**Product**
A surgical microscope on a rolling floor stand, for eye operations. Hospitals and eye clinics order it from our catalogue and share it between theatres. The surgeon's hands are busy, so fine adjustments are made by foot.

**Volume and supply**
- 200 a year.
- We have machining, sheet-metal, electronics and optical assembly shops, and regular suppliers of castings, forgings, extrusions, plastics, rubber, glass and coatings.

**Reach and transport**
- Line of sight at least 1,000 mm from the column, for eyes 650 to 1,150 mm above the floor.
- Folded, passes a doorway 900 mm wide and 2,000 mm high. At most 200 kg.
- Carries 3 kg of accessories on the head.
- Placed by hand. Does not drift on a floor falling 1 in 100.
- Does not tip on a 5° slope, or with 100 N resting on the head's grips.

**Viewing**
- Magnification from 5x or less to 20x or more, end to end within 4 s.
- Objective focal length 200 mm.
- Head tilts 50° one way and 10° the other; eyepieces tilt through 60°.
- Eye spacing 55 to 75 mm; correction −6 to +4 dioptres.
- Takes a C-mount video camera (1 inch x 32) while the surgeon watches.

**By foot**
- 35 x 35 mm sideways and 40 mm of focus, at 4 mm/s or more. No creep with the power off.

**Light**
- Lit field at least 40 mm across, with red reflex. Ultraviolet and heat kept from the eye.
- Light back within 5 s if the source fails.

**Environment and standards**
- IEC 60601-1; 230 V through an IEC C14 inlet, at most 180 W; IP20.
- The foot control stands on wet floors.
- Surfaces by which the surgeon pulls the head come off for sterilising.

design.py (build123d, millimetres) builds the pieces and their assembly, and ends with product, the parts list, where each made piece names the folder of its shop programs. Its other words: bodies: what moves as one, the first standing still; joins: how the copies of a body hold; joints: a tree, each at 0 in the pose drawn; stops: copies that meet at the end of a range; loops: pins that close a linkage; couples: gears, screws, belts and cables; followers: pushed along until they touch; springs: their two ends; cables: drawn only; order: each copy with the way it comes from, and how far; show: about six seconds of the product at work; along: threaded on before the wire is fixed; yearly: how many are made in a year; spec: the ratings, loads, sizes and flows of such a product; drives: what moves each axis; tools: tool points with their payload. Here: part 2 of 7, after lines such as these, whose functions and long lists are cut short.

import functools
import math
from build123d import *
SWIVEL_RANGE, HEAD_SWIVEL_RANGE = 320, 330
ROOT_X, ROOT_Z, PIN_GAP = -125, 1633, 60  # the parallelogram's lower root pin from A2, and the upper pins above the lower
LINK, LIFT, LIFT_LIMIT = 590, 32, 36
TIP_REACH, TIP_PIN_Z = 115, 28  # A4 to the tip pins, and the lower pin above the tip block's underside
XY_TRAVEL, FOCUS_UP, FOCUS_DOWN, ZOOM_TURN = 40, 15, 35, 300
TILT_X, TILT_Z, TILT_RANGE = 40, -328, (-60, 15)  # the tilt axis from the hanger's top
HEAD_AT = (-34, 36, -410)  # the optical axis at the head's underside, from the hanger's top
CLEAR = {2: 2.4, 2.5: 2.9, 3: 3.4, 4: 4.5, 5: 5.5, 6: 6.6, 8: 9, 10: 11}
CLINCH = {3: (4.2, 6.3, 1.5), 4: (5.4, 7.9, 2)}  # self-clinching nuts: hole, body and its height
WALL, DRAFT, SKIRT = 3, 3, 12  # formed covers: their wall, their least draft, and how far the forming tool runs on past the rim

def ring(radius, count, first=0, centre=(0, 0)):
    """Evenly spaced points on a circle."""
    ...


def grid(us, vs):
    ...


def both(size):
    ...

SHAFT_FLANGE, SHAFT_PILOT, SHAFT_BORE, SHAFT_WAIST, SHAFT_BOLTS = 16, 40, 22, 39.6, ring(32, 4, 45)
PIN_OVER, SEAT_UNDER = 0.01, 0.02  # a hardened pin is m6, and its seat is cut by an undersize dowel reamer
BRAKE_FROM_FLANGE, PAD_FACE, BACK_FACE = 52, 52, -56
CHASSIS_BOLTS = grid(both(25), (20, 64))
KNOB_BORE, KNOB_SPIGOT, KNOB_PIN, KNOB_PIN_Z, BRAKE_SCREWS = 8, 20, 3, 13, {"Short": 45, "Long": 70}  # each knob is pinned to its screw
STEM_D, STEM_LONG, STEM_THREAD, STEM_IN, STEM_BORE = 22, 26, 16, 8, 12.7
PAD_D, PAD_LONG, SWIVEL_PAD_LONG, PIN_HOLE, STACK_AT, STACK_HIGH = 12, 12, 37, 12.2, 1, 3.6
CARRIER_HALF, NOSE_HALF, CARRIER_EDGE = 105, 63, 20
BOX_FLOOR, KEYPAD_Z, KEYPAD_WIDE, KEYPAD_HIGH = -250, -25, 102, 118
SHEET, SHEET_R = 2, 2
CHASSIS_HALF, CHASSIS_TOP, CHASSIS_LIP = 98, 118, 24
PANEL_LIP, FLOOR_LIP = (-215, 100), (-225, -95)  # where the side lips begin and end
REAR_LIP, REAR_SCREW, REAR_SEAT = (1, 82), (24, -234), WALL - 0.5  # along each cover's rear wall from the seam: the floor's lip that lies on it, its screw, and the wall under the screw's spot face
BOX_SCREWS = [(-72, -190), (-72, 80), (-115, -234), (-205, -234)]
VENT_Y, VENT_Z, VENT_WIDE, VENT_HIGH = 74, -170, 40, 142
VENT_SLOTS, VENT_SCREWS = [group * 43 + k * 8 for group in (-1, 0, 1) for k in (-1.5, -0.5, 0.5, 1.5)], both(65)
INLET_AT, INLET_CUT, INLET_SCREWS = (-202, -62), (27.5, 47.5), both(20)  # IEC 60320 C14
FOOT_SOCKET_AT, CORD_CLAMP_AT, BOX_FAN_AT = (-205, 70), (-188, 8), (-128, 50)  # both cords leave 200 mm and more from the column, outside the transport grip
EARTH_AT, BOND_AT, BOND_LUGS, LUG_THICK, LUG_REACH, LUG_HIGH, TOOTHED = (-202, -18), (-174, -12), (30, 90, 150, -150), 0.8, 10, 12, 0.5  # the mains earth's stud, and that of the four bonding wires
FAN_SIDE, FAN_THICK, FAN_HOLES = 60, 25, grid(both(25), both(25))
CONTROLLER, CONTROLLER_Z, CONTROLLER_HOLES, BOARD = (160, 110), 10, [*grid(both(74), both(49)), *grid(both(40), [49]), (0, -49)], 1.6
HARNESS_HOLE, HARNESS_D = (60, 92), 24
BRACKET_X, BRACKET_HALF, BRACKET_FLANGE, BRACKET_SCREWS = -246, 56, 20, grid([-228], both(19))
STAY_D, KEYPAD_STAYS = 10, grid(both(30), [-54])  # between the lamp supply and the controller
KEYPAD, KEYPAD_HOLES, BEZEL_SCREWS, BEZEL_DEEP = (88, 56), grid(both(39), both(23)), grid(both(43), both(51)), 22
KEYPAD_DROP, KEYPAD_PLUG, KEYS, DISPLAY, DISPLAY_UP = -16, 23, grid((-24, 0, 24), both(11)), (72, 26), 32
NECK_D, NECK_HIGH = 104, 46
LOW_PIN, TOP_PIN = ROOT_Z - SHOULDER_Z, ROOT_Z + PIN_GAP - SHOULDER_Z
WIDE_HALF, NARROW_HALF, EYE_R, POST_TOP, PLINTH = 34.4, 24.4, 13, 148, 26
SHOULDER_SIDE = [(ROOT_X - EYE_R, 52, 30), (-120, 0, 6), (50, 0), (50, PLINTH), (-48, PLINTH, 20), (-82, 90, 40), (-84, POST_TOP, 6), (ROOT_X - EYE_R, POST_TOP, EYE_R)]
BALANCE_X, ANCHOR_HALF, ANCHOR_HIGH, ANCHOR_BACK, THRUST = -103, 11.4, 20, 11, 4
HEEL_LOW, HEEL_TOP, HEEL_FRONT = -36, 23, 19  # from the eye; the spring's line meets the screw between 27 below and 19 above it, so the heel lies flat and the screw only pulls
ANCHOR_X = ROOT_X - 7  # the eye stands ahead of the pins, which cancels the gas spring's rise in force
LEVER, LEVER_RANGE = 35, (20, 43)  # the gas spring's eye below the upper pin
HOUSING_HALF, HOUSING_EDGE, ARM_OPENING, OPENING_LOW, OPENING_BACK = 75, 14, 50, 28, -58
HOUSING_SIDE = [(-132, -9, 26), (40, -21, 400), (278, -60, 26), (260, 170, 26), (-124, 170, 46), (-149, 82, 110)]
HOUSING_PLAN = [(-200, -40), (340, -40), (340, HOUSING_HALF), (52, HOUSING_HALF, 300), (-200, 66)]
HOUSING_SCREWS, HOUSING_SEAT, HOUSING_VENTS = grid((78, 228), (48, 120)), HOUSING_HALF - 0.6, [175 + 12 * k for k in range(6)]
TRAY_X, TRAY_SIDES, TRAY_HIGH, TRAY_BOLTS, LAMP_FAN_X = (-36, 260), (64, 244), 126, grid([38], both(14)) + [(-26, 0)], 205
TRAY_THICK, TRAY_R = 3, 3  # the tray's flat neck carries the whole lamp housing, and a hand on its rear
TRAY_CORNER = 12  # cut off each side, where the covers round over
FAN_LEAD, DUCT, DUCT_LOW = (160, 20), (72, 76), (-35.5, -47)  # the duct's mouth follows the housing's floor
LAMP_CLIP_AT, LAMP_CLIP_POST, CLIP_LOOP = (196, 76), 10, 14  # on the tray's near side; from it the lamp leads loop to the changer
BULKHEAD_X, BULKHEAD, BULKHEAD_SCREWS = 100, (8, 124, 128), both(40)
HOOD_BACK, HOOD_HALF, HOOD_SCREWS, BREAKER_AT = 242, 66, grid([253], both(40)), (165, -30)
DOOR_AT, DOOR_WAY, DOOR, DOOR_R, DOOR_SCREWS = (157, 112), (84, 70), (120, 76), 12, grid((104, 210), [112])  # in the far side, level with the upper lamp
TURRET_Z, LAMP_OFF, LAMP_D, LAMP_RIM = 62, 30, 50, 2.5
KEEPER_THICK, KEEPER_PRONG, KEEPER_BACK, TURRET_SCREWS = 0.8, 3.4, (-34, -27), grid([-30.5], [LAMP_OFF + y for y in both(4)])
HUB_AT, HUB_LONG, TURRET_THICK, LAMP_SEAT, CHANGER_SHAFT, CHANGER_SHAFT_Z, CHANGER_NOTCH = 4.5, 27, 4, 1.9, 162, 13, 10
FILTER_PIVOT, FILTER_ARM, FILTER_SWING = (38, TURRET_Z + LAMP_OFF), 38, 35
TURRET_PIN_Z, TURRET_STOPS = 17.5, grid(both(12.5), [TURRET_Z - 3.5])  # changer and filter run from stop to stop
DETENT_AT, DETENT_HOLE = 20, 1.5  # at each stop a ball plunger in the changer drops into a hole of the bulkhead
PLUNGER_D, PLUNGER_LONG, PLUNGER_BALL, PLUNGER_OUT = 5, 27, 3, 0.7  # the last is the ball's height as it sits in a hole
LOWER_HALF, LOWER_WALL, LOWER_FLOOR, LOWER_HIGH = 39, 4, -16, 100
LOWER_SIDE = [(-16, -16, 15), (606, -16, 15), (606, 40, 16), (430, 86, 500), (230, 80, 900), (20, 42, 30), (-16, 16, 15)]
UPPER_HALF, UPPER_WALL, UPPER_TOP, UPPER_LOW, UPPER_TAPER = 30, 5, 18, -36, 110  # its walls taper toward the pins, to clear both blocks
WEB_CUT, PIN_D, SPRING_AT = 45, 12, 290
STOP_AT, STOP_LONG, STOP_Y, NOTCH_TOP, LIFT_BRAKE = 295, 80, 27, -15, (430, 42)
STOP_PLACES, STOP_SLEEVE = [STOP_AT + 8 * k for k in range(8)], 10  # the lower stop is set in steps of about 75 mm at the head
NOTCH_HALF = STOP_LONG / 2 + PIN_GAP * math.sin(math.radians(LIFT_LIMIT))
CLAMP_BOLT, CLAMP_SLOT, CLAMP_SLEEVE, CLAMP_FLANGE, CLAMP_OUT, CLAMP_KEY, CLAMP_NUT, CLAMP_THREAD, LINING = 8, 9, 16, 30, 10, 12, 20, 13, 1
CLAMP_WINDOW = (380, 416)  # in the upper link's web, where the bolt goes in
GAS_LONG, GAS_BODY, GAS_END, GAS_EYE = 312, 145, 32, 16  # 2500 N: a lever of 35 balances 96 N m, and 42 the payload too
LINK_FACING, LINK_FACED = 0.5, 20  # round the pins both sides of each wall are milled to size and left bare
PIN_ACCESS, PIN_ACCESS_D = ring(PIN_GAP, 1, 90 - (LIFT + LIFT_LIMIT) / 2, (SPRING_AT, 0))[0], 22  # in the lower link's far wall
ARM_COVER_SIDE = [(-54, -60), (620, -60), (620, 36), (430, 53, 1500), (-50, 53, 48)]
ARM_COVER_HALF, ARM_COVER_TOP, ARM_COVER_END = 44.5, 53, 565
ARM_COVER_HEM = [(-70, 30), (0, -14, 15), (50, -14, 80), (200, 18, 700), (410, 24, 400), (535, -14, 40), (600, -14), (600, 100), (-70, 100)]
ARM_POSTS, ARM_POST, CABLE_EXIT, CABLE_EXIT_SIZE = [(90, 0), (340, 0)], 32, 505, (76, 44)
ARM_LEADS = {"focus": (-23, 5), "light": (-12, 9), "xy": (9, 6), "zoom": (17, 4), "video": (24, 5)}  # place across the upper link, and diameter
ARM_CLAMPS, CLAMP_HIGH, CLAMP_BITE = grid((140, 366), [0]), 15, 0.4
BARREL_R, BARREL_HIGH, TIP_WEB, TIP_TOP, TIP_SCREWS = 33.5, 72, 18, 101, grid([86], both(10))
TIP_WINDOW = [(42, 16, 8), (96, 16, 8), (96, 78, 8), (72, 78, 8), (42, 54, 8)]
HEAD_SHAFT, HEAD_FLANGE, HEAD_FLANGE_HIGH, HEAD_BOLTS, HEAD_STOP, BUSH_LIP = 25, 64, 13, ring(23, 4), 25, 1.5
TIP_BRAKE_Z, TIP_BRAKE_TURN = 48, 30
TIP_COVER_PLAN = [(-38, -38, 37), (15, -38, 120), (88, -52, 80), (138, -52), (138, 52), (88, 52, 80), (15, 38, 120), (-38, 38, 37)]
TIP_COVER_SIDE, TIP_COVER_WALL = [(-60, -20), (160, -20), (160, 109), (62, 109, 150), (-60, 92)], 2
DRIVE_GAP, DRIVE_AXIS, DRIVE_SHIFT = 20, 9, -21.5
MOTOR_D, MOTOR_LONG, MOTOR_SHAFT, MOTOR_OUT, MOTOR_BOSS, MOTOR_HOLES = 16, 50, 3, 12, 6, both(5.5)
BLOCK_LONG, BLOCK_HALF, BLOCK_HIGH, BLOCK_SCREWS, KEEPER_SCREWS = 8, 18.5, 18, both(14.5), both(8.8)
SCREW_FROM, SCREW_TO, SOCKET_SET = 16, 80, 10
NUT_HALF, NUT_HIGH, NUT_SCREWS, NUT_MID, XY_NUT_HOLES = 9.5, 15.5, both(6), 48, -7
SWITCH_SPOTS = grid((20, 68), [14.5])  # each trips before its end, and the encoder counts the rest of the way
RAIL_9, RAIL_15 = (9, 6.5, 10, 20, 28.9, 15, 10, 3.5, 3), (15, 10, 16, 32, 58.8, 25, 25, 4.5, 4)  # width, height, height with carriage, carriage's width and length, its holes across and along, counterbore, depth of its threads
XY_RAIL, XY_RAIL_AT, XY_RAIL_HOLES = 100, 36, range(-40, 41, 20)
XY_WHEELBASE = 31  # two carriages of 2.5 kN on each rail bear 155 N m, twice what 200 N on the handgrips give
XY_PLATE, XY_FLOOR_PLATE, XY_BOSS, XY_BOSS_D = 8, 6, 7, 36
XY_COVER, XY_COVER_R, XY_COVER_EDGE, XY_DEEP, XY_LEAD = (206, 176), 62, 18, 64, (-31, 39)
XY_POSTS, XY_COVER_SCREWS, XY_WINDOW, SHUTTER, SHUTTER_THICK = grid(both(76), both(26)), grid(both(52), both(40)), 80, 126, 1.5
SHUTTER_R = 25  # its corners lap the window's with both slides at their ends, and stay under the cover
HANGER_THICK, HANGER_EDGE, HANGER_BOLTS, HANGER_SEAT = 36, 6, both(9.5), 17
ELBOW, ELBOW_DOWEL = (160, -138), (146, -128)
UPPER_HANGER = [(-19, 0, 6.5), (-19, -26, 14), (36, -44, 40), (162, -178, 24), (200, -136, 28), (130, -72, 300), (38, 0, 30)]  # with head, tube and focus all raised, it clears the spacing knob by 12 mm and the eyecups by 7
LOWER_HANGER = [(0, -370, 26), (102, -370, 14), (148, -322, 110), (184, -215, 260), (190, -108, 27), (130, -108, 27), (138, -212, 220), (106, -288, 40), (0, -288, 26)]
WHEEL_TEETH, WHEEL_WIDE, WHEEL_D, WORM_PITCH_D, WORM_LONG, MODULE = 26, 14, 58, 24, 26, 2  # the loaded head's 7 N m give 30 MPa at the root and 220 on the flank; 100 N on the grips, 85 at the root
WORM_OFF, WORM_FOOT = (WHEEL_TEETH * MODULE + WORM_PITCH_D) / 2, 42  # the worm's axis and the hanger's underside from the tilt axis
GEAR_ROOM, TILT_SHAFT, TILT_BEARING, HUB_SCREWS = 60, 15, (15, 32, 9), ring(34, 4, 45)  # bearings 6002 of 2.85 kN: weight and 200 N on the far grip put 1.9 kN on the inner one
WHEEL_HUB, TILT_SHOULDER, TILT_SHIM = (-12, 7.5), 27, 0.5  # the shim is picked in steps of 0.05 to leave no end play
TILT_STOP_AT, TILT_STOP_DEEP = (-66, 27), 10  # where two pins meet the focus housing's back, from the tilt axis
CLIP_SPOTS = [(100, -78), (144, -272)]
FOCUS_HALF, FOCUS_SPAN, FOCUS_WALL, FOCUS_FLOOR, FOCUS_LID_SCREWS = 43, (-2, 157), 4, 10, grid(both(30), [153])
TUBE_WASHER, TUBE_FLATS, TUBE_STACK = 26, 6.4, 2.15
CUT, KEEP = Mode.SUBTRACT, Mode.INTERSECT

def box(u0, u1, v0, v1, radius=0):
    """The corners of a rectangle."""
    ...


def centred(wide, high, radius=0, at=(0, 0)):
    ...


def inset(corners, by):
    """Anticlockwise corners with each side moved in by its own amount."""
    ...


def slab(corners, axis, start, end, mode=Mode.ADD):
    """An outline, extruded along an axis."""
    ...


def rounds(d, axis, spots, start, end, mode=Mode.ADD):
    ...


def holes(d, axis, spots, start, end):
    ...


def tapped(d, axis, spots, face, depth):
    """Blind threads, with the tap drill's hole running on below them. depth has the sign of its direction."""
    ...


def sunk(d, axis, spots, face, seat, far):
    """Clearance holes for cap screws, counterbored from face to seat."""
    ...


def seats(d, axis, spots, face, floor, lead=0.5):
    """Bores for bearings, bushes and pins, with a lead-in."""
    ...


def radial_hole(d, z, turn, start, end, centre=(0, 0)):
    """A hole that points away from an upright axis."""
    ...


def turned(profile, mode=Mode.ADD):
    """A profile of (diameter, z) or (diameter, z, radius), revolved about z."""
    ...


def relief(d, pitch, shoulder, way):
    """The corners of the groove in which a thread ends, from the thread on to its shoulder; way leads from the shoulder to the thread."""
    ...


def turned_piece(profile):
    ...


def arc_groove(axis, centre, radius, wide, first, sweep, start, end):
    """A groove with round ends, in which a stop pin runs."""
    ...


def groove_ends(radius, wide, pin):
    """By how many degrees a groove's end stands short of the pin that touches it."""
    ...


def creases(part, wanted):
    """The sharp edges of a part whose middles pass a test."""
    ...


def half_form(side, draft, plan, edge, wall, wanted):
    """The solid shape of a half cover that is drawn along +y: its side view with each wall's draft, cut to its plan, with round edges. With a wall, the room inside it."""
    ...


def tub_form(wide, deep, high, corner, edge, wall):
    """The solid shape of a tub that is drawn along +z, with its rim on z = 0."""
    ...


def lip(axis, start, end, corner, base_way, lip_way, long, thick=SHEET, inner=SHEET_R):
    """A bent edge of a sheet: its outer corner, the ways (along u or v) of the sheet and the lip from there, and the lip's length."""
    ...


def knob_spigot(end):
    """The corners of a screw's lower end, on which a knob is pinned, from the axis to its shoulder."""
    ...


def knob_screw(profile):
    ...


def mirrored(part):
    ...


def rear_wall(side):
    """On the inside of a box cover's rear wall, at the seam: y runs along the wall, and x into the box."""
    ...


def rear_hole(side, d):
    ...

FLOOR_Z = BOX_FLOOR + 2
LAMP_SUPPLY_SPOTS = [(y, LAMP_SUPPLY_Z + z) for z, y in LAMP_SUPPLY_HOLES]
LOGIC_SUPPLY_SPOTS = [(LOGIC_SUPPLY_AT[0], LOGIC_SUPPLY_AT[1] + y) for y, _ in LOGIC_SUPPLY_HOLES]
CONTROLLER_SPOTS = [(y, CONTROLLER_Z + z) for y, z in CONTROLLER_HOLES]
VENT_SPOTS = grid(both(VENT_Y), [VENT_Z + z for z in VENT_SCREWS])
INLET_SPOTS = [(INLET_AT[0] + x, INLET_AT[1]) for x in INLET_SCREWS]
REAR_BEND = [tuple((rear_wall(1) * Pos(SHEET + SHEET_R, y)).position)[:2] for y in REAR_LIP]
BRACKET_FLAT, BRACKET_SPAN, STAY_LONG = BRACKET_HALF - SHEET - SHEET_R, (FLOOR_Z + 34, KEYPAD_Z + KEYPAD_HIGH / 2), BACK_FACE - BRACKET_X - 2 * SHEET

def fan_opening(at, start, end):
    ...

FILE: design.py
def make_chassis():
    """The front and floor of the electronics box. Its lips lie on the covers' sides and rear walls, and leave no gap over 5 mm."""
    back, side, reach = BACK_FACE - SHEET, CARRIER_HALF - WALL, SHEET + SHEET_R
    half_floor = [*REAR_BEND, (REAR_BEND[1][0] + 1, CHASSIS_HALF, 12), (BACK_FACE - reach, CHASSIS_HALF)]
    with BuildPart() as chassis:
        slab([(-CHASSIS_HALF, FLOOR_Z + reach), (CHASSIS_HALF, FLOOR_Z + reach), (CHASSIS_HALF, CHASSIS_TOP, 10), (-CHASSIS_HALF, CHASSIS_TOP, 10)], "x", back, BACK_FACE)
        lip("y", -CHASSIS_HALF, CHASSIS_HALF, (BACK_FACE, FLOOR_Z), (0, 1), (-1, 0), 2 * reach)
        slab([(x, -y, *r) for x, y, *r in half_floor] + half_floor[::-1], "z", FLOOR_Z, FLOOR_Z + SHEET)
        for way in (-1, 1):
            lip("z", *PANEL_LIP, (BACK_FACE, way * side), (0, -way), (-1, 0), CHASSIS_LIP)
            lip("x", *FLOOR_LIP, (way * side, FLOOR_Z), (-way, 0), (0, 1), CHASSIS_LIP)
            with BuildPart(mode=Mode.PRIVATE) as rear:
                lip("y", *sorted(way * y for y in REAR_LIP), (0, FLOOR_Z), (1, 0), (0, 1), CHASSIS_LIP)
            add(rear_wall(way) * rear.part)
            rear_hole(way, CLINCH[4][0])
            slab(centred(VENT_WIDE - 10, VENT_HIGH - 24, 4, (way * VENT_Y, VENT_Z)), "x", back, BACK_FACE, CUT)
        holes(CLINCH[4][0], "y", BOX_SCREWS, -side, side)
        holes(CLEAR[6], "x", CHASSIS_BOLTS, back, BACK_FACE)
        holes(CLEAR[3], "x", LAMP_SUPPLY_SPOTS, back, BACK_FACE)
        holes(CLEAR[4], "x", KEYPAD_STAYS, back, BACK_FACE)
        holes(CLINCH[3][0], "x", CONTROLLER_SPOTS + VENT_SPOTS, back, BACK_FACE)
        holes(HARNESS_D, "x", [HARNESS_HOLE], back, BACK_FACE)
        floor = (FLOOR_Z, FLOOR_Z + SHEET)
        slab(centred(*INLET_CUT, 1, INLET_AT), "z", *floor, CUT)
        holes(CLINCH[3][0], "z", INLET_SPOTS, *floor)
        holes(CLEAR[3], "z", LOGIC_SUPPLY_SPOTS, *floor)
        holes(CLINCH[4][0], "z", [*BRACKET_SCREWS, CORD_CLAMP_AT], *floor)
        holes(4, "z", [EARTH_AT, BOND_AT], *floor)  # masked bare for the toothed washers
        holes(16.2, "z", [FOOT_SOCKET_AT], *floor)
        fan_opening(BOX_FAN_AT, *floor)
    return chassis.part


def make_vent_grille():
    with BuildPart() as grille:
        slab(centred(VENT_WIDE, VENT_HIGH, 5), "z", 0, 1.5)
        for y in VENT_SLOTS:
            slab(centred(VENT_WIDE - 12, 4, 1.9, (0, y)), "z", 0, 1.5, CUT)
        holes(CLEAR[3], "z", grid([0], VENT_SCREWS), 0, 1.5)
    return grille.part


def make_keypad_bracket():
    """A channel that stands on the floor and leans on two stays: 250 N on the keypad's upper edge give 50 MPa."""
    foot, reach = FLOOR_Z + SHEET, SHEET + SHEET_R
    with BuildPart() as bracket:
        slab(box(-BRACKET_FLAT, BRACKET_FLAT, foot + reach, BRACKET_SPAN[1]), "x", BRACKET_X, BRACKET_X + SHEET)
        lip("y", -BRACKET_FLAT, BRACKET_FLAT, (BRACKET_X, foot), (0, 1), (1, 0), 26)
        for way in (-1, 1):
            lip("z", *BRACKET_SPAN, (BRACKET_X, way * BRACKET_HALF), (0, -way), (1, 0), BRACKET_FLANGE)
        holes(CLEAR[4], "z", BRACKET_SCREWS, foot, foot + SHEET)
        holes(CLEAR[4], "x", KEYPAD_STAYS, BRACKET_X, BRACKET_X + SHEET)
        holes(CLINCH[3][0], "x", [(y, KEYPAD_Z + z) for y, z in BEZEL_SCREWS] + [(y, KEYPAD_Z + KEYPAD_DROP + z) for y, z in KEYPAD_HOLES], BRACKET_X, BRACKET_X + SHEET)
        holes(HARNESS_D, "x", [(0, KEYPAD_Z + KEYPAD_DROP + KEYPAD_PLUG)], BRACKET_X, BRACKET_X + SHEET)
    return bracket.part


def make_keypad_stay():
    with BuildPart() as stay:
        rounds(STAY_D, "z", [(0, 0)], 0, STAY_LONG)
        for face, depth in ((0, 10), (STAY_LONG, -10)):
            tapped(4, "z", [(0, 0)], face, depth)
    return stay.part


def make_keypad_bezel():
    with BuildPart() as bezel:
        slab(centred(KEYPAD_WIDE, KEYPAD_HIGH, 6), "z", 0, BEZEL_DEEP)
        fillet(bezel.edges().group_by(Axis.Z)[-1], 2)
        slab(centred(KEYPAD_WIDE - 4, KEYPAD_HIGH - 4, 4), "z", 0, BEZEL_DEEP - 2, CUT)
        rounds(9, "z", BEZEL_SCREWS, 0, BEZEL_DEEP - 2)
        sunk(3, "z", BEZEL_SCREWS, BEZEL_DEEP, 8, 0)
        slab(centred(DISPLAY[0] - 6, DISPLAY[1] - 6, 2, (0, DISPLAY_UP)), "z", 0, BEZEL_DEEP, CUT)
        holes(12.6, "z", [(x, KEYPAD_DROP + y) for x, y in KEYS], 0, BEZEL_DEEP)
    return bezel.part


def bare_board(size, spots):
    with BuildPart() as board:
        slab(centred(*size), "z", 0, BOARD)
        holes(3.2, "z", spots, 0, BOARD)
    return board.part


def make_controller_board():
    return bare_board(CONTROLLER, CONTROLLER_HOLES)


def make_keypad_board():
    return bare_board(KEYPAD, KEYPAD_HOLES)


# ---- Shoulder ----
SHOULDER_NECK = [(SHAFT_BORE, 4), (SHAFT_PILOT, 4), (SHAFT_PILOT, 0.5), (SHAFT_PILOT + 1, 0), (NECK_D - 2, 0), (NECK_D, 1), (NECK_D, NECK_HIGH - 1), (NECK_D - 2, NECK_HIGH), (29.9, NECK_HIGH), (29.9, NECK_HIGH + 2.5), (28.9, NECK_HIGH + 3), (SHAFT_BORE, NECK_HIGH + 3)]


def make_shoulder_neck():
    with BuildPart() as neck:
        turned(SHOULDER_NECK)
        holes(CLEAR[8], "z", SHAFT_BOLTS, 0, NECK_HIGH)
    return neck.part


def make_shoulder_block():
    front, travel = ROOT_X - EYE_R, [TOP_PIN - lever for lever in LEVER_RANGE]
    with BuildPart() as block:
        slab(SHOULDER_SIDE, "y", -WIDE_HALF, WIDE_HALF)
        for side in (-1, 1):
            slab(box(-200, 0, LOW_PIN + EYE_R + 1, 200), "y", side * NARROW_HALF, side * WIDE_HALF, CUT)
            seats(14, "y", [(ROOT_X, LOW_PIN)], side * WIDE_HALF, 0)
            seats(14, "y", [(ROOT_X, TOP_PIN)], side * NARROW_HALF, 0)
        slab(box(-ANCHOR_HALF - 0.1, ANCHOR_HALF + 0.1, LOW_PIN - 22, 200, 5.5), "x", front, ROOT_X + 11, CUT)  # fork for the gas spring's eye
        slab(box(-ANCHOR_HALF - 0.1, ANCHOR_HALF + 0.1, travel[1] + HEEL_LOW, travel[0] + HEEL_TOP, 5.5), "x", front, BALANCE_X + ANCHOR_BACK + 0.05, CUT)  # greased guide of the anchor
        seats(12, "z", [(BALANCE_X, 0)], 0, TOP_PIN - LEVER)
        seats(12, "z", [(BALANCE_X, 0)], POST_TOP, TOP_PIN - LEVER)
        holes(SHAFT_BORE, "z", [(0, 0)], 0, PLINTH)
        seats(30, "z", [(0, 0)], 0, 4)
        holes(8, "z", SHAFT_BOLTS, 0, PLINTH)
        tapped(6, "z", TRAY_BOLTS, PLINTH, -13)
    return block.part


def make_spring_anchor():
    """The nut on the balance screw, forked for the gas spring's eye, which lies on the origin; its long heel slides on the block."""
    screw = BALANCE_X - ANCHOR_X
    with BuildPart() as anchor:
        slab(centred(2 * ANCHOR_HALF, ANCHOR_HIGH, 3), "x", -10, HEEL_FRONT)
        slab(box(-ANCHOR_HALF, ANCHOR_HALF, HEEL_LOW, HEEL_TOP, 6), "x", HEEL_FRONT, screw + ANCHOR_BACK)
        slab(box(-30, 12, -6.3, 6.3, 3.5), "z", -ANCHOR_HIGH, ANCHOR_HIGH, CUT)
        holes(10, "y", [(0, 0)], -ANCHOR_HALF, ANCHOR_HALF)
        holes(10, "z", [(screw, 0)], HEEL_LOW, HEEL_TOP)
        holes(CLEAR[10], "z", [(screw, 0)], HEEL_LOW + 24, HEEL_TOP)
    return anchor.part


BALANCE_KNOB_Z = -18  # the knob's face below the shoulder block
BALANCE_END = BALANCE_KNOB_Z - KNOB_SPIGOT - POST_TOP - THRUST
BALANCE_SCREW = [*knob_spigot(BALANCE_END), (10, BALANCE_END + KNOB_SPIGOT + 1), (10, -22), (9.95, -22), (9.95, 0), (20, 0), (20, 4), (18, 5), (0, 5)]


def make_balance_screw():
    """Between needle thrust bearings it takes 0.7 N m with the arm level, and 2 with it raised."""
    return knob_screw(BALANCE_SCREW)


@functools.cache
def housing_form(wall=0):
    return half_form(HOUSING_SIDE, [DRAFT] * len(HOUSING_SIDE), HOUSING_PLAN, HOUSING_EDGE, wall, lambda p: True)


def lamp_cover(door):
    with BuildPart() as cover:
        add(housing_form())
        add(housing_form(WALL), mode=CUT)
        slab(box(-400, 400, 0.2, 200), "z", -400, 400, KEEP)
        slab(box(-200, OPENING_BACK, OPENING_LOW, 300), "y", 0, ARM_OPENING, CUT)
        holes(NECK_D + 2, "z", [(0, 0)], -60, 20)
        holes(24, "z", [(BALANCE_X, 0)], -60, 20)
        for x in HOUSING_VENTS:
            slab(centred(6, 70, 2.9, (x, 0)), "z", -80, 0, CUT)
        holes(CLEAR[4], "y", HOUSING_SCREWS, 0, 200)
        holes(10, "y", HOUSING_SCREWS, HOUSING_SEAT, 200)
        slab(SHAFT_NOTCH, "y", 0, CHANGER_NOTCH / 2, CUT)
        if door:
            slab(DOOR_OPENING, "y", 0, 200, CUT)
            slab(DOOR_SEAT, "y", HOUSING_SEAT, 200, CUT)
            holes(CLEAR[4], "y", DOOR_SCREWS, 0, 200)
    return cover.part


def make_lamp_cover_far():
    return lamp_cover(door=True)


def make_lamp_cover_near():
    return mirrored(lamp_cover(door=False))


def make_lamp_door():
    with BuildPart() as door:
        slab(centred(*DOOR, DOOR_R), "z", 0, 1.5)
        holes(CLEAR[4], "z", [(x - DOOR_AT[0], 0) for x, _ in DOOR_SCREWS], 0, 1.5)
    return door.part


# ---- Lamp module ----
BULKHEAD_Z = PLINTH + TRAY_THICK
LAMP_Z = TURRET_Z + LAMP_OFF
BULKHEAD_SPOTS = grid([BULKHEAD_X + BULKHEAD[0] / 2], BULKHEAD_SCREWS)
HOOD_Z, BREAKER_SCREWS = BULKHEAD_Z + BULKHEAD[2], [(BREAKER_AT[0] + x, BREAKER_AT[1]) for x in both(12)]
DOOR_OPENING, SHAFT_NOTCH = centred(*DOOR_WAY, 10, DOOR_AT), centred(30, CHANGER_NOTCH, 0, (265, BULKHEAD_Z + TURRET_Z))
DOOR_SEAT = inset(centred(*DOOR, DOOR_R, DOOR_AT), -0.5)


FILTER_TAPER = math.degrees(math.atan(5 / (FILTER_ARM + 16)))
FILTER_STOPS = [tuple((Pos(*FILTER_PIVOT) * Rot(0, 0, 180 - swing) * Pos(-6, 6 * side) * Rot(0, 0, side * FILTER_TAPER) * Pos(26, 2 * side)).position)[:2] for swing, side in ((FILTER_SWING, -1), (0, 1))]


def make_lamp_tray():
    side = HOUSING_HALF - WALL
    flat, rear, top = side - TRAY_THICK - TRAY_R, TRAY_SIDES[1], PLINTH + TRAY_HIGH
    with BuildPart() as tray:
        slab([(TRAY_X[0], -30, 6), (30, -30, 10), (TRAY_SIDES[0] - 10, -flat, 6), (TRAY_SIDES[1], -flat), (TRAY_SIDES[1], -52), (TRAY_X[1], -52, 4), (TRAY_X[1], 52, 4), (TRAY_SIDES[1], 52), (TRAY_SIDES[1], flat), (TRAY_SIDES[0] - 10, flat, 6), (30, 30, 10), (TRAY_X[0], 30, 6)], "z", PLINTH, BULKHEAD_Z)
        for way in (-1, 1):
            lip("x", *TRAY_SIDES, (way * side, PLINTH), (-way, 0), (0, 1), TRAY_HIGH, TRAY_THICK, TRAY_R)
        slab([(rear - TRAY_CORNER, top), (rear, top - TRAY_CORNER), (rear, top)], "y", -side, side, CUT)
        holes(CLINCH[4][0], "y", HOUSING_SCREWS, -side, side)
        holes(CLINCH[4][0], "y", [LAMP_CLIP_AT], -side, 0)
        holes(CLINCH[4][0], "y", DOOR_SCREWS, 0, side)
        slab(centred(DOOR_WAY[0], DOOR_WAY[1] + 40, 10, (DOOR_AT[0], DOOR_AT[1] + 20)), "y", 0, side, CUT)
        holes(CLINCH[4][0], "z", HOOD_SCREWS, PLINTH, BULKHEAD_Z)
        holes(CLEAR[6], "z", TRAY_BOLTS, PLINTH, BULKHEAD_Z)
        holes(SHAFT_BORE + 14, "z", [(0, 0)], PLINTH, BULKHEAD_Z)  # well clear of the harness
        holes(CLEAR[4], "z", BULKHEAD_SPOTS, PLINTH, BULKHEAD_Z)
        fan_opening((LAMP_FAN_X, 0), PLINTH, BULKHEAD_Z)
        holes(10, "z", [FAN_LEAD], PLINTH, BULKHEAD_Z)
    return tray.part


def make_lamp_hood():
    """Roof and back of the lamp chamber: it keeps the lamp's heat off the covers, and cool air is drawn in over it and along its edges."""
    inner, bend = HOOD_BACK - SHEET, SHEET + SHEET_R
    with BuildPart() as hood:
        slab([(inner, HOOD_Z, SHEET_R), (inner, BULKHEAD_Z, bend), (TRAY_X[1], BULKHEAD_Z), (TRAY_X[1], BULKHEAD_Z + SHEET), (HOOD_BACK, BULKHEAD_Z + SHEET, SHEET_R), (HOOD_BACK, HOOD_Z + SHEET, bend), (BULKHEAD_X - 4, HOOD_Z + SHEET), (BULKHEAD_X - 4, HOOD_Z)], "y", -HOOD_HALF, HOOD_HALF)
        holes(CLEAR[4], "z", BULKHEAD_SPOTS + HOOD_SCREWS, BULKHEAD_Z, HOOD_Z + SHEET)
        holes(CLINCH[3][0], "z", BREAKER_SCREWS, HOOD_Z, HOOD_Z + SHEET)
        holes(12.6, "x", [(0, BULKHEAD_Z + TURRET_Z)], inner, HOOD_BACK)
    return hood.part


def make_air_duct():
    """Leads the fan's exhaust to the slots in the housing's floor."""
    top, (front, rear) = PLINTH - FAN_THICK, DUCT_LOW
    with BuildPart() as duct:
        slab([(-DUCT[0] / 2, front), (DUCT[0] / 2, rear), (DUCT[0] / 2, top), (-DUCT[0] / 2, top)], "y", -DUCT[1] / 2, DUCT[1] / 2)
        fillet(duct.edges().filter_by(Axis.Z), 4)
        slab(centred(DUCT[0] - 4, DUCT[1] - 4, 2), "z", rear, top - 4, CUT)
        holes(57, "z", [(0, 0)], top - 4, top)
        holes(CLEAR[4], "z", FAN_HOLES, top - 4, top)
    return duct.part


def motor_seat(axis, at, face, way, thick):
    """Holes for a gearmotor whose face lies on a wall: its boss, and two screws sunk from the other side."""
    holes(MOTOR_BOSS + 0.1, axis, [at], face, face + way * thick)
    sunk(2, axis, [(at[0] + u, at[1]) for u in MOTOR_HOLES], face + way * thick, face + way * 2, face)


def make_lamp_bulkhead():
    thick, wide, high = BULKHEAD
    with BuildPart() as wall:
        slab([(-wide / 2, 0), (wide / 2, 0), (wide / 2, high, 12), (-wide / 2, high, 12)], "x", 0, thick)
        for at in ((0, TURRET_Z), FILTER_PIVOT):  # each hub reaches into a recess, over the motor's screws
            motor_seat("x", at, 0, 1, thick)
            holes(15.5, "x", [at], 2, thick)
        holes(16, "x", [(0, LAMP_Z)], 0, thick)  # M16 x 1 for the fibre socket
        holes(4, "x", TURRET_STOPS + FILTER_STOPS, 0, thick)
        holes(DETENT_HOLE, "x", grid(both(DETENT_AT), [TURRET_Z]), 0, thick)
        holes(20, "x", grid(both(38), [24]), 0, thick)  # cooling air and leads
        for face, depth in ((0, 9), (high, -9)):
            tapped(4, "z", grid([thick / 2], BULKHEAD_SCREWS), face, depth)
    return wall.part


FIBRE_SOCKET = [(7.2, 18), (18, 18), (20, 17), (20, 0), *relief(16, 1, 0, -1)[::-1], (16, -7.5), (15, -8), (12.1, -8), (12.1, -4), (7.2, -4)]
TURRET_HUB = [(MOTOR_SHAFT, 0), (9, 0), (9, 10), (18, 15), (18, HUB_LONG), (6, HUB_LONG), (6, CHANGER_SHAFT_Z - 1), (MOTOR_SHAFT, CHANGER_SHAFT_Z - 1)]
HUB_TAPS, TURRET_PLAN = grid(both(6), [0]), (70, 2 * LAMP_OFF + LAMP_D + 8, 30)


def make_fibre_socket():
    with BuildPart() as port:
        turned(FIBRE_SOCKET)
        radial_hole(4, 10, 0, 0, 10)
    return port.part


def make_turret_hub():
    with BuildPart() as hub:
        turned(TURRET_HUB)
        radial_hole(2.5, SOCKET_SET - HUB_AT, 0, 0, 9)
        radial_hole(3, TURRET_PIN_Z, 0, -9, 9)
        tapped(2.5, "z", HUB_TAPS, HUB_LONG, -5.5)
    return hub.part


def make_changer_shaft():
    """Carries the changer in a second bearing, and ends in a knob that brings in the spare lamp by hand."""
    with BuildPart() as shaft:
        rounds(6, "z", [(0, 0)], 0, CHANGER_SHAFT)
        holes(3, "x", [(0, TURRET_PIN_Z - CHANGER_SHAFT_Z)], -6, 6)
    return shaft.part


def make_lamp_turret():
    """Each lamp's rim is centred in a shallow seat. At either stop the upper lamp's keeper opens toward the door: the lamp lifts out of its seat and slides out sideways."""
    with BuildPart() as turret:
        slab(centred(TURRET_PLAN[0], 9), "z", 0, TURRET_THICK)
        for side in (-1, 1):
            slab(centred(12, 18, 2, (side * (KEEPER_BACK[1] - 6), side * LAMP_OFF)), "z", 0, TURRET_THICK)
        slab(centred(*TURRET_PLAN), "z", 0, LAMP_SEAT + 1)
        slab(centred(*TURRET_PLAN), "z", 0, TURRET_THICK, KEEP)
        holes(LAMP_D - 6, "z", grid([0], both(LAMP_OFF)), 0, TURRET_THICK)
        holes(LAMP_D + 0.4, "z", grid([0], both(LAMP_OFF)), LAMP_SEAT, TURRET_THICK)
        holes(6.1, "z", [(0, 0)], 0, TURRET_THICK)
        holes(CLEAR[2.5], "z", HUB_TAPS, 0, TURRET_THICK)
        holes(3, "z", [(side * x, side * y) for side in (-1, 1) for x, y in TURRET_SCREWS], 0, TURRET_THICK)
        holes(PLUNGER_D, "z", [(-DETENT_AT, 0)], 0, TURRET_THICK)
    return turret.part


def make_lamp_keeper():
    """A forked leaf spring, each of whose prongs presses the lamp's rim with about 1.5 N."""
    gap, tip = LAMP_D / 2 - 1.7, 16
    low, high = LAMP_OFF - gap - KEEPER_PRONG, LAMP_OFF + gap + KEEPER_PRONG
    with BuildPart() as keeper:
        slab([(KEEPER_BACK[0], low, 20), (tip, low, 1.5), (tip, high, 1.5), (KEEPER_BACK[0], high, 20)], "z", 0, KEEPER_THICK)
        slab(box(KEEPER_BACK[1], LAMP_D, LAMP_OFF - gap, LAMP_OFF + gap, 20), "z", 0, KEEPER_THICK, CUT)
        holes(CLEAR[3], "z", TURRET_SCREWS, 0, KEEPER_THICK)
    return keeper.part


def make_filter_arm():
    hub = HUB_AT - BULKHEAD[0] - 0.5
    with BuildPart() as arm:
        slab([(-6, -6, 5), (FILTER_ARM + 10, -11, 10), (FILTER_ARM + 10, 11, 10), (-6, 6, 5)], "z", 0, 5)
        rounds(9, "z", [(0, 0)], hub, 0)
        holes(MOTOR_SHAFT, "z", [(0, 0)], hub, 5)
        holes(13, "z", [(FILTER_ARM, 0)], 0, 5)
        holes(15.1, "z", [(FILTER_ARM, 0)], 3, 5)
        holes(2.5, "x", [(0, 2)], -6, 0)
    return arm.part

# ---- Spring arm ----
def link_facings(inner):
    return [box(start, end, -inner - LINK_FACING, inner + LINK_FACING, 8.5) for start, end in ((-40, LINK_FACED), (LINK - LINK_FACED, LINK + 40))]


def faced_ends(inner, outer):
    for facing in link_facings(inner):
        slab(facing, "z", -50, 100, CUT)
        for side in (-1, 1):
            slab(box(facing[0][0], facing[1][0], -50, 100), "y", side * (outer - LINK_FACING), side * outer, CUT)


def make_lower_link():
    inner = LOWER_HALF - LOWER_WALL
    with BuildPart() as link:
        slab(LOWER_SIDE, "y", -LOWER_HALF, LOWER_HALF)
        slab(box(-inner, inner, LOWER_FLOOR + LOWER_WALL, 200), "x", -50, 700, CUT)
        for start, end in ((-50, WEB_CUT), (LINK - WEB_CUT, 700)):
            slab(box(start, end, -inner, inner, 6.5), "z", -50, 0, CUT)
        holes(PIN_D, "y", grid((0, LINK), [0]), -LOWER_HALF, LOWER_HALF)
        faced_ends(inner, LOWER_HALF)
        holes(CLAMP_SLEEVE, "y", [LIFT_BRAKE], -LOWER_HALF, 0)
        holes(3.2, "y", ring(CLAMP_KEY, 1, 0, LIFT_BRAKE), -LOWER_HALF, 0)
        holes(PIN_ACCESS_D, "y", [PIN_ACCESS], -LOWER_HALF, 0)
        slab(box(STOP_PLACES[0], STOP_PLACES[-1], STOP_Y - 3.4, STOP_Y + 3.4), "z", LOWER_FLOOR, LOWER_FLOOR + LOWER_WALL, CUT)
        holes(STOP_SLEEVE + 0.2, "z", grid(STOP_PLACES, [STOP_Y]), LOWER_FLOOR, LOWER_FLOOR + LOWER_WALL)  # the knob draws a sleeve into one of these
        holes(CLEAR[6], "z", [(STOP_AT, -STOP_Y)], LOWER_FLOOR, LOWER_FLOOR + LOWER_WALL)
    return link.part


def make_upper_link():
    inner = UPPER_HALF - UPPER_WALL
    with BuildPart() as link:
        slab([(UPPER_TAPER, UPPER_LOW, 20), (LINK - UPPER_TAPER, UPPER_LOW, 20), (LINK + 15, -12, 14), (LINK + 15, UPPER_TOP, 14), (-15, UPPER_TOP, 14), (-15, -12, 14)], "y", -UPPER_HALF, UPPER_HALF)
        slab(box(-inner, inner, -50, UPPER_TOP - UPPER_WALL), "x", -50, 700, CUT)
        for start, end in ((-50, WEB_CUT), (LINK - WEB_CUT, 700)):
            slab(box(start, end, -inner, inner, 6.5), "z", 0, 50, CUT)
        slab(box(STOP_AT - NOTCH_HALF, STOP_AT + NOTCH_HALF, -50, NOTCH_TOP), "y", -UPPER_HALF, UPPER_HALF, CUT)  # its ends meet the stop blocks
        holes(PIN_D, "y", grid((0, LINK), [0]), -UPPER_HALF, UPPER_HALF)
        faced_ends(inner, UPPER_HALF)
        holes(10, "y", [(SPRING_AT, 0)], -UPPER_HALF, UPPER_HALF)
        holes(4, "z", ARM_POSTS + ARM_CLAMPS, 0, UPPER_TOP)
        arc_groove("y", LIFT_BRAKE, PIN_GAP, CLAMP_SLOT, -92 - LIFT_LIMIT, 2 * LIFT_LIMIT + 4, -UPPER_HALF, -inner)
        slab(box(*CLAMP_WINDOW, -inner, inner, 6.5), "z", 0, 50, CUT)
    return link.part


# Along the clamp z runs outward from the lower link's far wall.
CLAMP_FACES = (UPPER_HALF - UPPER_WALL - LOWER_HALF - LINING, UPPER_HALF - LOWER_HALF + LINING)  # of the bolt's head and the sleeve's flange
DRAW_BOLT = [(0, CLAMP_FACES[0] - 4), (TUBE_WASHER - 1, CLAMP_FACES[0] - 4), (TUBE_WASHER, CLAMP_FACES[0] - 3.5), (TUBE_WASHER, CLAMP_FACES[0]), (CLAMP_BOLT, CLAMP_FACES[0]), (CLAMP_BOLT, CLAMP_OUT + 12.3), (CLAMP_BOLT - 1.4, CLAMP_OUT + 13), (0, CLAMP_OUT + 13)]
BRAKE_SLEEVE = [(CLAMP_BOLT + 0.05, CLAMP_FACES[1]), (CLAMP_FLANGE, CLAMP_FACES[1]), (CLAMP_FLANGE, CLAMP_FACES[1] + 3), (CLAMP_SLEEVE - 0.04, CLAMP_FACES[1] + 3), (CLAMP_SLEEVE - 0.04, CLAMP_OUT - 0.5), (CLAMP_SLEEVE - 1, CLAMP_OUT), (CLAMP_BOLT + 0.05, CLAMP_OUT)]
BRAKE_NUT = [*knob_spigot(-CLAMP_NUT - KNOB_SPIGOT), (CLAMP_SLEEVE, -CLAMP_NUT), (CLAMP_SLEEVE, -0.5), (CLAMP_SLEEVE - 1, 0), (0, 0)]


def make_draw_bolt():
    """M8; a cross pin in the sleeve keeps it from turning."""
    with BuildPart() as bolt:
        turned(DRAW_BOLT)
        holes(3, "y", [(0, CLAMP_OUT / 2)], -CLAMP_BOLT, CLAMP_BOLT)
    return bolt.part


def make_brake_sleeve():
    """Slides in the lower link's wall, to which a pin in its flange keys it."""
    with BuildPart() as sleeve:
        turned(BRAKE_SLEEVE)
        holes(4.5, "y", [(0, CLAMP_OUT / 2)], -CLAMP_SLEEVE, CLAMP_SLEEVE)
        holes(3, "z", [(CLAMP_KEY, 0)], CLAMP_FACES[1], 0)
    return sleeve.part


def make_brake_nut():
    with BuildPart() as nut:
        add(knob_screw(BRAKE_NUT))
        tapped(CLAMP_BOLT, "z", [(0, 0)], 0, -CLAMP_THREAD)
    return nut.part


def pin_profile(d, grip, groove, clip):
    """A headed pin with a groove for an E-clip DIN 6799."""
    d, far = d - 0.04, grip + 0.2
    return [(0, -2.5), (d + 5, -2.5), (d + 6, -2), (d + 6, 0), (d, 0), (d, far), (groove, far), (groove, far + clip + 0.05), (d, far + clip + 0.05), (d, far + 2.8), (d - 1, far + 3.3), (0, far + 3.3)]


LONG_PIN, SHORT_PIN, SPRING_PIN = pin_profile(PIN_D, 2 * (LOWER_HALF - LINK_FACING), 9, 1.1), pin_profile(PIN_D, 2 * (UPPER_HALF - LINK_FACING), 9, 1.1), pin_profile(10, 2 * UPPER_HALF + 0.6, 9, 1.1)
SPACER_HALF = UPPER_HALF - UPPER_WALL - 0.3
SPRING_SPACER = [(11, -SPACER_HALF), (GAS_EYE - 1, -SPACER_HALF), (GAS_EYE - 0.04, 0.5 - SPACER_HALF), (GAS_EYE - 0.04, SPACER_HALF - 0.5), (GAS_EYE - 1, SPACER_HALF), (11, SPACER_HALF), (10, SPACER_HALF - 0.5), (10, 0.5 - SPACER_HALF)]


def make_spring_spacer():
    """Set in the gas spring's eye with retaining compound, it runs on the pin from wall to wall and takes most of the bending: 75 MPa in it and 90 in the pin."""
    return turned_piece(SPRING_SPACER)


def make_long_pin():
    return turned_piece(LONG_PIN)


def make_short_pin():
    return turned_piece(SHORT_PIN)


def make_spring_pin():
    return turned_piece(SPRING_PIN)


def make_stop_block():
    with BuildPart() as block:
        slab(centred(STOP_LONG, 14), "z", 0, 44)
        tapped(6, "z", [(0, 0)], 0, 16)
    return block.part


def make_lead_clamp():
    """Presses the leads on the upper link, so that no pull reaches their plugs."""
    with BuildPart() as clamp:
        slab([(-UPPER_HALF, 0), (UPPER_HALF, 0), (UPPER_HALF, CLAMP_HIGH, 6), (-UPPER_HALF, CLAMP_HIGH, 6)], "x", -7, 7)
        for y, d in ARM_LEADS.values():
            slab(box(y - d / 2, y + d / 2, -d, d - CLAMP_BITE, d / 2 - 0.1), "x", -7, 7, CUT)
        holes(CLEAR[4], "z", [(0, 0)], 0, CLAMP_HIGH)
    return clamp.part


@functools.cache
def arm_cover_form(wall=0):
    lean = math.tan(math.radians(DRAFT))
    low, high = ARM_COVER_HALF + (ARM_COVER_TOP + 70) * lean, ARM_COVER_HALF - 17 * lean
    with BuildPart() as form:
        slab(inset(ARM_COVER_SIDE, [0, 0, wall, wall, wall]), "y", -60, 60)
        slab(inset([(-low, -70), (low, -70), (high, 70), (-high, 70)], wall), "x", -100, 700, KEEP)
        fillet(creases(form.part, lambda p: p.Z > -50 and p.X < 610), 14 - wall)
    return form.part


def make_arm_cover():
    with BuildPart() as cover:
        add(arm_cover_form())
        add(arm_cover_form(WALL), mode=CUT)
        slab(ARM_COVER_HEM, "y", -60, 60, KEEP)
        slab(box(ARM_COVER_END, 700, -100, 100), "y", -60, 60, CUT)
        holes(CLEAR[4], "z", ARM_POSTS, 0, 100)
        slab(centred(*CABLE_EXIT_SIZE, 10, (CABLE_EXIT, 0)), "z", 0, 100, CUT)
    return cover.part


# ---- Tip and head swivel ----
HEAD_GROOVE = HEAD_SWIVEL_RANGE - 2 * groove_ends(HEAD_STOP, 6, 5)
TIP_PINS = [(TIP_REACH, TIP_PIN_Z), (TIP_REACH, TIP_PIN_Z + PIN_GAP)]


def make_tip_block():
    back = TIP_REACH + EYE_R
    with BuildPart() as block:
        slab([(0, 0), (back, 0, 14), (back, TIP_TOP, EYE_R), (72, TIP_TOP, 8), (42, BARREL_HIGH, 8), (0, BARREL_HIGH)], "y", -TIP_WEB, TIP_WEB)
        slab(TIP_WINDOW, "y", -TIP_WEB, TIP_WEB, CUT)
        rounds(2 * BARREL_R, "z", [(0, 0)], 0, BARREL_HIGH)
        fillet(creases(block.part, lambda p: 20 < p.X < BARREL_R and abs(p.Z - BARREL_HIGH / 2) < 1), 8.5)
        for pin, half in zip(TIP_PINS, (WIDE_HALF, NARROW_HALF)):
            rounds(2 * EYE_R - 2, "y", [pin], -half, half)
            for side in (-1, 1):
                seats(14, "y", [pin], side * half, 0)
        seats(HEAD_SHAFT + 3, "z", [(0, 0)], 0, BARREL_HIGH)
        seats(HEAD_SHAFT + 3, "z", [(0, 0)], BARREL_HIGH, 0)
        arc_groove("z", (0, 0), HEAD_STOP, 6, 45 - HEAD_GROOVE / 2, HEAD_GROOVE, 0, 4)
        radial_hole(PIN_HOLE, TIP_BRAKE_Z, TIP_BRAKE_TURN - 90, 0, 40)
        radial_hole(STEM_THREAD - 1, TIP_BRAKE_Z, TIP_BRAKE_TURN - 90, BARREL_R - 14, 40)
        radial_hole(STEM_THREAD, TIP_BRAKE_Z, TIP_BRAKE_TURN - 90, BARREL_R - 11, 40)
        tapped(4, "z", TIP_SCREWS, TIP_TOP, -10)
    return block.part


def tip_cover_form(wall=0):
    with BuildPart() as form:
        slab(inset(TIP_COVER_PLAN, [wall] * 3 + [-wall] + [wall] * 4), "z", -wall, 120)
        slab(inset(TIP_COVER_SIDE, wall), "y", -60, 60, KEEP)
        fillet(creases(form.part, lambda p: p.Z > 80 and p.X < 130), 10 - wall)
    return form.part


def make_tip_cover():
    top = TIP_COVER_SIDE[2][1]
    with BuildPart() as cover:
        add(tip_cover_form())
        add(tip_cover_form(TIP_COVER_WALL), mode=CUT)
        slab([(104, 120), (104, 98, 12), (137, 80, 20), (137, 0, 20), (100, 0), (100, -5), (150, -5), (150, 120)], "y", -60, 60, CUT)  # the arm swings between the cheeks
        rounds(12, "z", TIP_SCREWS, TIP_TOP, top - 1)
        holes(CLEAR[4], "z", TIP_SCREWS, TIP_TOP, top)
        radial_hole(STEM_D + 2, TIP_BRAKE_Z, TIP_BRAKE_TURN - 90, 20, 70)
    return cover.part


NUT_SEAT = HEAD_FLANGE_HIGH + 0.2 + BARREL_HIGH + 2 * BUSH_LIP
HEAD_SHAFT_PROFILE = [(0, -2), (19, -2), (19.9, -1.5), (19.9, 0), (HEAD_FLANGE, 0), (HEAD_FLANGE, HEAD_FLANGE_HIGH - 1), (HEAD_FLANGE - 2, HEAD_FLANGE_HIGH), (HEAD_SHAFT - 0.05, HEAD_FLANGE_HIGH), (HEAD_SHAFT - 0.05, NUT_SEAT - 1), (23, NUT_SEAT), (17.6, NUT_SEAT), (17.6, NUT_SEAT + 3), (20, NUT_SEAT + 3), (20, NUT_SEAT + 12), (18, NUT_SEAT + 13), (0, NUT_SEAT + 13)]
SECURING_NUT = [(20, 0), (38, 0), (38, 12), (36, 13), (20, 13)]


def make_head_shaft():
    """Thread M20 x 1.5 for the securing nut."""
    with BuildPart() as shaft:
        turned(HEAD_SHAFT_PROFILE)
        sunk(6, "z", HEAD_BOLTS, HEAD_FLANGE_HIGH, 5, 0)
        holes(5, "z", ring(HEAD_STOP, 1, 45), HEAD_FLANGE_HIGH, HEAD_FLANGE_HIGH - 7)
    return shaft.part


def make_securing_nut():
    with BuildPart() as nut:
        turned(SECURING_NUT)
        holes(4.2, "z", ring(14.5, 2, 90), 13, 7)  # for a pin spanner
        radial_hole(4, 7.5, 0, 0, 19)
    return nut.part


# ---- Screw drives ----
def drive_block():
    slab(box(-BLOCK_HALF, BLOCK_HALF, 0, BLOCK_HIGH), "x", 0, BLOCK_LONG)
    tapped(3, "z", grid([BLOCK_LONG / 2], BLOCK_SCREWS), 0, 8)


def make_motor_block():
    with BuildPart() as block:
        drive_block()
        holes(MOTOR_BOSS + 0.1, "x", [(0, DRIVE_AXIS)], 0, BLOCK_LONG)
        holes(CLEAR[2], "x", grid(MOTOR_HOLES, [DRIVE_AXIS]), 0, BLOCK_LONG)
        holes(15.5, "x", [(0, DRIVE_AXIS)], 2, BLOCK_LONG)
    return block.part


def make_bearing_block():
    """For a bearing 624, which the flanges of two screws keep in."""
    with BuildPart() as block:
        drive_block()
        holes(11, "x", [(0, DRIVE_AXIS)], 0, BLOCK_LONG)
        seats(13, "x", [(0, DRIVE_AXIS)], BLOCK_LONG, BLOCK_LONG - 5, 0.3)
        holes(3, "x", grid(KEEPER_SCREWS, [DRIVE_AXIS]), 0, BLOCK_LONG)
    return block.part


SHOULDER_AT = SCREW_TO + BLOCK_LONG - 5
LEAD_SCREW = [(MOTOR_SHAFT, 5.5), (9, 5.5), (9, SCREW_FROM), *relief(6, 1, SCREW_FROM, 1)[::-1], (6, SHOULDER_AT - 0.3), (5.4, SHOULDER_AT), (4, SHOULDER_AT), (4, SHOULDER_AT + 8.5), (3, SHOULDER_AT + 9), (0, SHOULDER_AT + 9), (0, MOTOR_OUT + 2), (MOTOR_SHAFT, MOTOR_OUT + 2)]


def make_lead_screw():
    """M6 x 1, self-locking; its socket takes the motor's shaft."""
    with BuildPart() as screw:
        turned(LEAD_SCREW)
        holes(3, "x", [(0, SOCKET_SET)], -9, 9)
    return screw.part


def drive_nut(travel, holes_at):
    """As long as it takes to meet the screw's socket and the bearing block at the ends of its travel."""
    long = SCREW_TO - SCREW_FROM - travel
    with BuildPart() as nut:
        slab(centred(long, 2 * NUT_HALF), "z", 0, NUT_HIGH)
        holes(6, "x", [(0, DRIVE_GAP - DRIVE_AXIS)], -long, long)
        holes(CLEAR[3], "z", grid([holes_at], NUT_SCREWS), 0, NUT_HIGH)
    return nut.part


def make_slide_nut():
    return drive_nut(XY_TRAVEL, XY_NUT_HOLES)


def make_focus_nut():
    return drive_nut(FOCUS_UP + FOCUS_DOWN, 0)


# ---- XY coupling ----
BLOCK_SPOTS = grid([x + BLOCK_LONG / 2 for x in (0, SCREW_TO)], BLOCK_SCREWS)
SLIDE_BLOCKS = [(x + DRIVE_SHIFT, y) for x, y in BLOCK_SPOTS]
SLIDE_SWITCHES = [(x + DRIVE_SHIFT, -y) for x, y in SWITCH_SPOTS]
SLIDE_CARRIAGES = grid([end + x for end in both(XY_WHEELBASE / 2) for x in both(RAIL_9[6] / 2)], [side + y for side in both(XY_RAIL_AT) for y in both(RAIL_9[5] / 2)])
SLIDE_RAILS = grid(XY_RAIL_HOLES, both(XY_RAIL_AT))
SLIDE_NUT = grid([NUT_MID + DRIVE_SHIFT + XY_NUT_HOLES], NUT_SCREWS)


def quarter_turn(spots):
    return [(-y, x) for x, y in spots]


def slide_above(turn):
    """The holes of a plate that carries a motor and four carriages under it."""
    sunk(3, "z", turn(SLIDE_BLOCKS), 0, -3, -XY_PLATE)
    sunk(3, "z", turn(SLIDE_CARRIAGES), 0, -4.5, -XY_PLATE)
    holes(2.5, "z", turn(SLIDE_SWITCHES), 0, -XY_PLATE)


def slide_below(turn, thick):
    """The ribs and holes of a plate that carries two rails and a nut on it."""
    rib = DRIVE_GAP - RAIL_9[2]
    for side in both(XY_RAIL_AT):
        slab(turn([c[:2] for c in centred(XY_RAIL, 12, 0, (0, side))]), "z", 0, rib)
    tapped(3, "z", turn(SLIDE_RAILS), rib, -7)
    holes(3, "z", turn(SLIDE_NUT), 0, -thick)


def make_top_plate():
    with BuildPart() as plate:
        slab(centred(162, 100, 25), "z", -XY_PLATE, 0)
        slide_above(list)
        holes(6, "z", HEAD_BOLTS, 0, -XY_PLATE)
        seats(20, "z", [(0, 0)], 0, -3)
        holes(4, "z", XY_POSTS + XY_COVER_SCREWS, 0, -XY_PLATE)
    return plate.part


def make_middle_plate():
    with BuildPart() as plate:
        slab([(-50, -46, 3), (50, -46, 3), (50, 46, 3), (22, 46, 7), (22, 69, 4), (-22, 69, 4), (-22, 46, 7), (-50, 46, 3)], "z", -XY_PLATE, 0)
        slide_above(quarter_turn)
        slide_below(list, XY_PLATE)
    return plate.part


def make_bottom_plate():
    with BuildPart() as plate:
        slab(centred(88, XY_RAIL, 1.5), "z", -XY_FLOOR_PLATE, 0)
        rounds(XY_BOSS_D, "z", [(0, 0)], -XY_FLOOR_PLATE - XY_BOSS, 0)
        slide_below(quarter_turn, XY_FLOOR_PLATE + XY_BOSS)
        holes(8, "z", grid(HANGER_BOLTS, [0]), 0, -XY_FLOOR_PLATE - XY_BOSS)
    return plate.part


XY_SOCKET = Pos(0, XY_COVER[1] / 2, 0) * Rot(DRAFT - 90, 0, 0) * Pos(XY_LEAD[0], -XY_LEAD[1], 0)  # on the far wall, square to its draft


def xy_cover_form(wall=0):
    return tub_form(*XY_COVER, XY_DEEP + WALL, XY_COVER_R, XY_COVER_EDGE, wall)


def make_xy_cover():
    with BuildPart() as cover:
        add(xy_cover_form())
        add(xy_cover_form(WALL), mode=CUT)
        split(bisect_by=Plane.XY)
        holes(HEAD_FLANGE + 2, "z", [(0, 0)], XY_DEEP, XY_DEEP + WALL)
        holes(CLEAR[4], "z", XY_COVER_SCREWS, XY_DEEP, XY_DEEP + WALL)
        with Locations(XY_SOCKET):
            Cylinder(12.2 / 2, 4 * WALL, mode=CUT)
    return cover.part


def make_xy_floor():
    with BuildPart() as floor:
        slab(centred(*XY_COVER, XY_COVER_R), "z", 0, 2)
        slab(centred(XY_WINDOW, XY_WINDOW, XY_BOSS_D / 2 + 1), "z", 0, 2, CUT)
        holes(CLEAR[4], "z", XY_POSTS, 0, 2)
    return floor.part


def make_xy_shutter():
    """Moves with the hanger and keeps the floor's window shut."""
    with BuildPart() as shutter:
        slab(centred(SHUTTER, SHUTTER, SHUTTER_R), "z", 0, SHUTTER_THICK)
        holes(CLEAR[8], "z", grid(HANGER_BOLTS, [0]), 0, SHUTTER_THICK)
    return shutter.part


# ---- Hanger and tilt gear ----
TILT_STACK = (WHEEL_HUB[0] - TILT_BEARING[2], WHEEL_HUB[1] + TILT_BEARING[2])  # over both bearings


def hanger_arm(side):
    with BuildPart() as arm:
        slab(side, "y", -HANGER_THICK / 2, HANGER_THICK / 2)
        fillet(arm.edges().group_by(Axis.Y)[0] + arm.edges().group_by(Axis.Y)[-1], HANGER_EDGE)
    return arm.part


def make_upper_hanger():
    half = HANGER_THICK / 2
    with BuildPart() as arm:
        add(hanger_arm(UPPER_HANGER))
        sunk(8, "z", grid(HANGER_BOLTS, [0]), -80, -HANGER_SEAT, 0)
        tapped(10, "y", [ELBOW], -half, 24)
        holes(6, "y", [ELBOW_DOWEL], -half, 10 - half)
        tapped(4, "y", CLIP_SPOTS[:1], half, -9)
    return arm.part


def make_lower_hanger():
    half, axis, worm = HANGER_THICK / 2, [(TILT_X, TILT_Z)], [(TILT_X + WORM_OFF, 0)]
    with BuildPart() as arm:
        add(hanger_arm(LOWER_HANGER))
        sunk(10, "y", [ELBOW], -half, -2, half)
        holes(6, "y", [ELBOW_DOWEL], half, half - 11)
        holes(TILT_SHOULDER, "y", axis, -half, half)
        seats(GEAR_ROOM, "y", axis, -half, 8)
        holes(TILT_BEARING[1], "y", axis, 8, TILT_STACK[1])
        tapped(3, "y", [(TILT_X + x, TILT_Z + z) for x, z in HUB_SCREWS], -half, 7)
        holes(WORM_THREAD, "z", worm, TILT_Z - WORM_FOOT, TILT_Z - WORM_FOOT + 13)  # M30 x 1.5 for the worm's bush
        holes(WORM_THREAD - 1.5, "z", worm, TILT_Z - WORM_FOOT, TILT_Z + WORM_LONG / 2 + 4)
        holes(12, "z", worm, TILT_Z, TILT_Z + WORM_LONG / 2 + 15)
        holes(6 - SEAT_UNDER, "y", TILT_STOPS, half, half - TILT_STOP_DEEP)
        tapped(4, "y", CLIP_SPOTS[1:], half, -9)
    return arm.part


# Along the tilt axis z runs toward the head, from the middle of the lower hanger.
HEAD_SIDE = HEAD_AT[1] - FOCUS_HALF + HANGER_THICK  # the focus housing's near face
TILT_PIN_Z = HEAD_SIDE + 14
TILT_SHAFT_PROFILE = [(0, TILT_STACK[0] - 1.5), (19, TILT_STACK[0] - 1.5), (19, TILT_STACK[0]), (TILT_SHAFT, TILT_STACK[0]), (TILT_SHAFT, HEAD_SIDE + 27.5), (TILT_SHAFT - 1, HEAD_SIDE + 28), (0, HEAD_SIDE + 28)]
TILT_SPACER = [(TILT_SHAFT + 0.1, 0), (19, 0), (19, HEAD_SIDE - TILT_STACK[1]), (TILT_SHAFT + 0.1, HEAD_SIDE - TILT_STACK[1])]
CAP_SEAT = TILT_STACK[0] - TILT_SHIM
HUB_CAP = [(0, CAP_SEAT - 4), (52, CAP_SEAT - 4), (56, -22), (GEAR_ROOM + 16, -22, 1), (GEAR_ROOM + 16, -18), (GEAR_ROOM - 0.05, -18), (GEAR_ROOM - 0.05, -15.5), (GEAR_ROOM - 1, -15), (44, -15), (44, WHEEL_HUB[0]),
           (TILT_BEARING[1] + 1, WHEEL_HUB[0]), (TILT_BEARING[1], WHEEL_HUB[0] - 0.5), (TILT_BEARING[1], CAP_SEAT), (TILT_SHOULDER, CAP_SEAT), (TILT_SHOULDER, CAP_SEAT - 1.5), (0, CAP_SEAT - 1.5)]
TILT_KEY, KEY_SEAT, KEY_WAY = centred(5, 18, 2.49, (0, -2)), TILT_SHAFT / 2 - 3, TILT_SHAFT / 2 + 2.3  # DIN 6885 A 5 x 5 x 18
